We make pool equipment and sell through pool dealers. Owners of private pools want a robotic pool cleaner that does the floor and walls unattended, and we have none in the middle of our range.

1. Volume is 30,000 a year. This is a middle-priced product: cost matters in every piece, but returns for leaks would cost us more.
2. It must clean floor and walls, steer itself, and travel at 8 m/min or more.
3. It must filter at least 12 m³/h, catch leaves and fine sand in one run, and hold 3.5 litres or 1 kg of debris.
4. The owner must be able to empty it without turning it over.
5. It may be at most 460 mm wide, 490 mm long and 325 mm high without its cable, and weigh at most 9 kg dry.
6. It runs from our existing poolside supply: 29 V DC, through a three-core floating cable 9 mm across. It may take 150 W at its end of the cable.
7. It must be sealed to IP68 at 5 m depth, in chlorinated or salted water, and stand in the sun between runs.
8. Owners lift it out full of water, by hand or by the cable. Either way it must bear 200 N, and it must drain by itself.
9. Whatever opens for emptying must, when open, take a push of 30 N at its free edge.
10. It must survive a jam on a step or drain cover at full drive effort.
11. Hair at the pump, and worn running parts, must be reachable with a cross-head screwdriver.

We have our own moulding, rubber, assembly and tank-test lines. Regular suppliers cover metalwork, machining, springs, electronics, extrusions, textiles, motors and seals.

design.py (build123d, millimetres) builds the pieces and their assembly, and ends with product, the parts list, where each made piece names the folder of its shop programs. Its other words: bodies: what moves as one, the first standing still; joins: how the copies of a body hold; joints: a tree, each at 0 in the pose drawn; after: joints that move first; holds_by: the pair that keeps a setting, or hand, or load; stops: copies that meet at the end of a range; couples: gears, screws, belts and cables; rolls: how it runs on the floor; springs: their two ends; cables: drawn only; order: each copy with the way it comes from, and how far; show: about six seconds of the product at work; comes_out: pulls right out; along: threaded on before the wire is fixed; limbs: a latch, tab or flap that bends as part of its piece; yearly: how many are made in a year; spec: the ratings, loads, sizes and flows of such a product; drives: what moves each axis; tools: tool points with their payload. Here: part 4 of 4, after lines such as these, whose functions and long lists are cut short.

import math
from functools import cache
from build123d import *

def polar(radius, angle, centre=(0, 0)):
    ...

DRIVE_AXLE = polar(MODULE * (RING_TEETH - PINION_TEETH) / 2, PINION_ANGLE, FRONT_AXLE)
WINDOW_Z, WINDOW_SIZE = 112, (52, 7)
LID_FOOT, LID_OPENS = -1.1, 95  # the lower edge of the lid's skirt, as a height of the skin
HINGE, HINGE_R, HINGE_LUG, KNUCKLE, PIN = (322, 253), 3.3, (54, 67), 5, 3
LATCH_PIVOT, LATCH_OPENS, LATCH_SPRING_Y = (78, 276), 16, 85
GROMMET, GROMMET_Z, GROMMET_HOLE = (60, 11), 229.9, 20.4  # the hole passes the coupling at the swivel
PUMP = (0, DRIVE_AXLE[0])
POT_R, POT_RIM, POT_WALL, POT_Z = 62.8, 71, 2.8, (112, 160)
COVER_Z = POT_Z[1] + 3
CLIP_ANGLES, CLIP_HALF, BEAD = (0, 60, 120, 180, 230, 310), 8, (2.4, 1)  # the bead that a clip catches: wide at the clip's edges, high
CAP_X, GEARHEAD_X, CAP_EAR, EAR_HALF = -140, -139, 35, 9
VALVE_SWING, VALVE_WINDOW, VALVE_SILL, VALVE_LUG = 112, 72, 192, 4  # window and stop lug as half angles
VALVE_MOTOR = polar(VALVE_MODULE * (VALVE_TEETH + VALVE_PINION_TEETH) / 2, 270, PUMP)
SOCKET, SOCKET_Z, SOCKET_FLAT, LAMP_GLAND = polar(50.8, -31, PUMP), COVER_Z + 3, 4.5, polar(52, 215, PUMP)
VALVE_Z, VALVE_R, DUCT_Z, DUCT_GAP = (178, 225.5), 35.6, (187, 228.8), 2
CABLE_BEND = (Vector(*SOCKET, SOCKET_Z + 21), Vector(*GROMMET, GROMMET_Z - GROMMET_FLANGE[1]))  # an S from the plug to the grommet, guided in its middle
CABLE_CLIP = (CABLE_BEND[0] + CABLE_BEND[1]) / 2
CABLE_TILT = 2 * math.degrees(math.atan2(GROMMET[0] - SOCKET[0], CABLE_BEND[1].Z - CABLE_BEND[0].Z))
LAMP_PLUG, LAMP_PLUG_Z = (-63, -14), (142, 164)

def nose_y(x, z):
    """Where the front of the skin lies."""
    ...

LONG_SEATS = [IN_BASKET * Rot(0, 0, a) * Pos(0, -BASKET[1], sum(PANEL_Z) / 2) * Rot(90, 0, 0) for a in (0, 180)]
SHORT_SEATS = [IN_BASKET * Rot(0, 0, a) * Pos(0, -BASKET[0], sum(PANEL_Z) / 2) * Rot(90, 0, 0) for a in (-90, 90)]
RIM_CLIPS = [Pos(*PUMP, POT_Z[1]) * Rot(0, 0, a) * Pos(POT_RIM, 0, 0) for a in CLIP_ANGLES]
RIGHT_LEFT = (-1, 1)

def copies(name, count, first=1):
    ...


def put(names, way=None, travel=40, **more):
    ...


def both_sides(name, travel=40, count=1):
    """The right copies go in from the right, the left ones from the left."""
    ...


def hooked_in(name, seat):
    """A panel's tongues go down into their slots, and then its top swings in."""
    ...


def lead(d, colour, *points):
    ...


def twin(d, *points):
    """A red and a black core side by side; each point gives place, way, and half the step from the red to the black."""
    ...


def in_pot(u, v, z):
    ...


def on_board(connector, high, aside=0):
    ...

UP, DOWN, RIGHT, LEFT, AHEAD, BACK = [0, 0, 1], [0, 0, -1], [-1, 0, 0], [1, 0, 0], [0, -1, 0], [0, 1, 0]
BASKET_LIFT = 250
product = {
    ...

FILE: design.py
    # Rails: 29 V DC, 6 A from the poolside supply (left out; its switch stops every drive), 24.5 V after the cable, by plug and socket to J1, then the 8 A fuse;
    # 3.3 V, 30 mA from the board's regulator for controller, gyro with tilt sensor, and encoder. The cable's third core carries the supply's commands.
    # Pump motor 4.5 A: low-side switch, J2; its current, read from the shunt by amplifier U6, tells a full filter, and the pump is then slowed to keep the panels under 3 kPa.
    # Drive motor 1.3 A, limited to 2.1 A: bridge U3, J3. Diverter motor 0.1 A, limited to 0.18 A: bridge U4, J4, with the four-core lead of its encoder.
    # The controller reads all three shunts, and stops a motor that stalls. Lamp 12 mA: J5.
    "cables": [
        lead(9, "#1e8fe0", (CABLE_BEND[0], UP), (CABLE_CLIP, Vector(UP).rotate(Axis.Y, CABLE_TILT)), (CABLE_BEND[1], UP),
             ((*GROMMET, GROMMET_Z + 11), UP), ((59, 33, 271), (0, 0.65, 0.75)), ((64, 56, 299), (0.1, 1, 0.6)), ((71, 105, 314), (0.1, 1, 0.17)),
             ((80, 185, 318), (0, 1, -0.05)), ((66, 290, 299), (-0.2, 1, -0.33)), ((30, 378, 215), (-0.2, 0.35, -0.9))),
        lead(4, "black", ((*SOCKET, SOCKET_Z - 11), DOWN), (in_pot(44, -25, 130), (0, 0.2, -1)), (in_pot(43.5, -12.5, 120), BACK), (on_board("J1", 11), UP)),
        *twin(2.2, (on_board("J2", 11), DOWN, (2, 0, 0)), (in_pot(32.5, 14, 108), (0, -0.5, -1), (1.7, 0.6, 0)), (in_pot(33, 2, 80), DOWN, (1.3, 1.3, 0)),
              (in_pot(25, 0, 69), RIGHT, (0.6, 1.7, 0)), (in_pot(16, 0, POT_Z[1] - 77), UP, (0, 2, 0))),
        # The drive motor's lead is 200 long and lies in a loop, so that it is plugged in with the cover held clear of the pot
        *twin(1.8, (on_board("J3", 7), DOWN, (0, 1.25, 0)), (in_pot(-35, 33, 125), (0.5, 0.7, -0.5), (0.5, 0.8, 1.4)),
              *((in_pot(u, v, 121), way, (0, 0, 1.6)) for u, v, way in ((5, 56, LEFT), (29, 42, (0, -1, 0)), (16, 31, RIGHT), (-4, 33, RIGHT), (-26, 24, (-0.7, -0.7, 0)))),
              (in_pot(-32, 8, 108), (0, -0.5, -1), (0, -1.8, 0.9)), (in_pot(GEARHEAD_X + 98, 0, DRIVE_AXLE[1] + 12), RIGHT, (0, -4, 0))),
        *twin(1.2, (on_board("J4", 6, 4), DOWN, (1, 0, 0)), (in_pot(-33, -24, 125), (0.4, -1, 0), (1, 0.5, 0)), (in_pot(-9.5, VALVE_MOTOR[1] - PUMP[1], 126), LEFT, (0, 1.5, 0))),
        lead(2.4, "grey", (on_board("J4", 6, -2), DOWN), (in_pot(-37, -26, 121), (0.4, -1, 0)), (in_pot(-9.5, VALVE_MOTOR[1] - PUMP[1], 120), LEFT)),
        lead(3, "black", (on_board("J5", 6), DOWN), (in_pot(-47, -12, 126), (0.1, -1, 0)), ((*LAMP_GLAND, 150), UP), ((*LAMP_GLAND, COVER_Z + 4), UP), ((-53, -2, 180), (-0.65, -0.75, 0)),
             ((*LAMP_PLUG, LAMP_PLUG_Z[1] + 1), DOWN), ((*LAMP_PLUG, LAMP_PLUG_Z[0] - 1), DOWN), ((-48, -25, 121), (0.8, -0.35, -0.45)),
             ((-14, nose_y(0, WINDOW_Z) + 8.5, WINDOW_Z + 0.5), (1, -0.35, -0.2))),
    ],
    "order": [
        {"group": "drive", "steps": [
            # A sleeve through the open nose backs the bearing's inner ring while the shaft is drawn in by its tapped end; the seal follows over a thimble
            put("Drive cap-1"), put(["Bearing outer ring-1", "Bearing inner ring-1"], LEFT, 35), put(["Drive motor-1", "Drive shaft-1"], LEFT, 60), put("Shaft seal-1", RIGHT, 30),
            put(copies("Small sealing washer", 4), RIGHT, 45), put(copies("Drive motor screw", 4), RIGHT, 50), put("Cap O-ring-1", LEFT, 110)]},
        {"group": "flange", "steps": [put("Pump flange-1"), put("Shaft seal-2", DOWN, 15)]},
        {"group": "pump", "steps": [
            put("Motor cover-1"), put(["Flange O-ring-1", "Small shaft seal-1", "Lamp bung-1", "Socket-1"], UP, 35), put("Socket nut-1", DOWN, 25), put("@flange", UP, 35),
            put(["Pump motor-1", "Pump shaft-1"], DOWN, 60), put(["Diverter motor-1", "Diverter shaft-1"], DOWN, 50),
            put([*copies("Sealing washer", 4), *copies("Small sealing washer", 2, 5)], UP, 30), put([*copies("Pump screw", 4), *copies("Gearmotor screw", 2)], UP, 40),
            put("Control board-1", DOWN, 80), put(copies("Board screw", 3), DOWN, 80), put("Cover O-ring-1", DOWN, 90)]},
        {"group": "motor unit", "steps": [
            put("Motor housing-1"), put("Desiccant-1", UP, 110), put("@drive", RIGHT, 115), put("@pump", UP, 90),
            *(put(f"Housing clip-{k + 1}", [*polar(1, a), 0], 15) for k, a in enumerate(CLIP_ANGLES)),
            put(f"Housing clip-{len(RIM_CLIPS) + 1}", UP, 15), put(f"Housing clip-{len(RIM_CLIPS) + 2}", DOWN, 15),
            put("Impeller-1", UP, 25), put("Shaft screw-2", UP, 20), put("Diverter pinion-1", UP, 20), put("Diverter-1", UP, 30)]},
        {"group": "front roller", "steps": [
            put("Front tube-1"), put("Front sleeve-1", LEFT, 270), put("Drive adapter-1", RIGHT, 25), put("Idle adapter-1", LEFT, 25),
            *both_sides("Brush bush", 55), *both_sides("Brush holder", 55)]},
        {"group": "rear roller", "steps": [
            put("Rear tube-1"), put("Rear sleeve-1", LEFT, 250), *both_sides("Foam ring", 60), *both_sides("Rear end sleeve"), *both_sides("Rear adapter")]},
        {"group": "top", "steps": [
            put("Shell-1"), put("Light window-1", BACK, 15), put("Lamp-1", BACK, 15), put("Right jet seal-1", LEFT, 30), put("Left jet seal-1", RIGHT, 30), put("Handle cap-1", UP, 70), put("Cowl-1", DOWN, 120),
            put(copies("Cowl screw", 2), DOWN, 40), put("Grommet-1", DOWN, 150)]},
        {"group": "lid", "steps": [put("Lid liner-1"), put("Latch spring-1", UP, 45), put("Lid latch-1", UP, 30), put("Lid-1", UP, 60), put(copies("Liner screw", 4), DOWN, 25)]},
        *({"group": f"long panel {k}", "steps": [put(f"Fine mesh-{k}"), put(f"Long panel-{k}", [0, s, 0], 10)]} for k, s in enumerate(RIGHT_LEFT, 1)),
        {"group": "basket floor", "steps": [put("Basket floor-1"), put("Check flap-1", UP, 10)]},
        {"group": "basket", "steps": [
            put("Basket frame-1"), *(hooked_in(f"@long panel {k}", seat) for k, seat in enumerate(LONG_SEATS, 1)), *both_sides("Pleated pack", 25),
            *(hooked_in(f"Short panel-{k}", seat) for k, seat in enumerate(SHORT_SEATS, 1)), put("Basket seal-1", UP, 15),
            put("@basket floor", DOWN, 50), *both_sides("Floor pin", 15), put("Basket handle-1", UP, 30), put("Handle pin-1", AHEAD, 15), put("Handle pin-2", BACK, 15), put("Coarse insert-1", UP, 200)]},
        put("Chassis-1"), put("Skirt-1", DOWN, 20), put("Drain flap-1", DOWN, 90), put(copies("Basket spring", 2), UP, 200),
        put("Trim weight-1", LEFT), put("Trim weight-2", LEFT), *both_sides("Pocket plate"), *both_sides("Pocket screw", 25, 2),
        put("@motor unit", path=[[15, 0, 0], [7, 6, 0], [0, 0, 200]]), put(copies("Unit screw", 3), DOWN, 100), put("Pinion-1", RIGHT), put("Shaft screw-1", RIGHT),
        put("Plug-1", UP, 50), put("Lamp connector-1", UP, 80), put(copies("Float", 2), UP, 120), put("Band-1", UP, 130), put(copies("Band screw", 4), UP, 80),
        put("Duct floor-1", UP, 70), put(copies("Duct floor screw", 3), UP, 60), put("Duct cover-1", UP, 70), put(copies("Duct cover screw", 4), UP, 60),
        put("Impeller hatch-1", UP, 60), put("Hatch screw-1", UP, 70), put("Cable clip-1", AHEAD), put("Clip screw-1", AHEAD),
        # A 250 mm driver reaches the handle screws between the front brush's fins
        put("@top", UP, 200), put(copies("Handle screw", 2), DOWN, 230), put(copies("Shell screw", 2), UP, 100),
        put("@front roller", DOWN, 100), *both_sides("Holder screw", 45, 2), put("Brush gear-1", RIGHT), put("Brush gear screw-1", RIGHT),
        put("@rear roller", BACK, 90), *both_sides("Rear bush"), *both_sides("Rear wheel", 65), *both_sides("Rear wheel screw", 75),
        *both_sides("Wheel bush"), *both_sides("Front wheel"), *both_sides("Track", 45), *both_sides("Wheel disc", 15), *both_sides("Disc screw", 25), *both_sides("Side cover", 55),
        put("@basket", UP, 270), put("@lid", UP, 70), *both_sides("Hinge pin", 70),
    ],
    "show": [
        {"move": {"drive": 900, "impeller": 2520}, "seconds": 1.6, "steady": True},
        {"move": {"drive": 450, "impeller": 3960, "diverter": VALVE_SWING}, "seconds": 0.8},
        {"move": {"drive": 0, "impeller": 5400, "diverter": -VALVE_SWING}, "seconds": 1},
        {"move": {"latch": LATCH_OPENS, "diverter": 0}, "seconds": 0.3},
        {"move": {"lid": LID_OPENS}, "seconds": 0.9},
        {"move": {"bail": 90}, "seconds": 0.5},
        {"move": {"basket": BASKET_LIFT}, "seconds": 1.1},
    ],
    "spec": {"size": [412, 440, None], "grams": 7500, "volts": 29, "watts": 150, "ip": 68,
             # lifted out full of water, by the handle or by the cable; the open lid pushed until the robot tips; the tracks jammed
             "loads": [{"on": "Handle cap-1", "newtons": 200, "way": UP, "at": [0, 1.5, 280]}, {"on": "Cowl-1", "newtons": 200, "way": UP, "at": [GROMMET[0] + GROMMET_HOLE / 2 + 2, GROMMET[1], GROMMET_Z]},
                       {"joint": "lid", "newtons": 30}, {"joint": "drive", "newton_metres": 2.8}],
             "flows": [{"of": "water", "bar": 0.1, "in": [*PUMP[:1], PUMP[1] + 20, VALVE_Z[0] + 16], "out": [0, HINGE[0] - 22, HINGE[1] + 12], "open": {"diverter": 0}, "bore": 10}]},
}
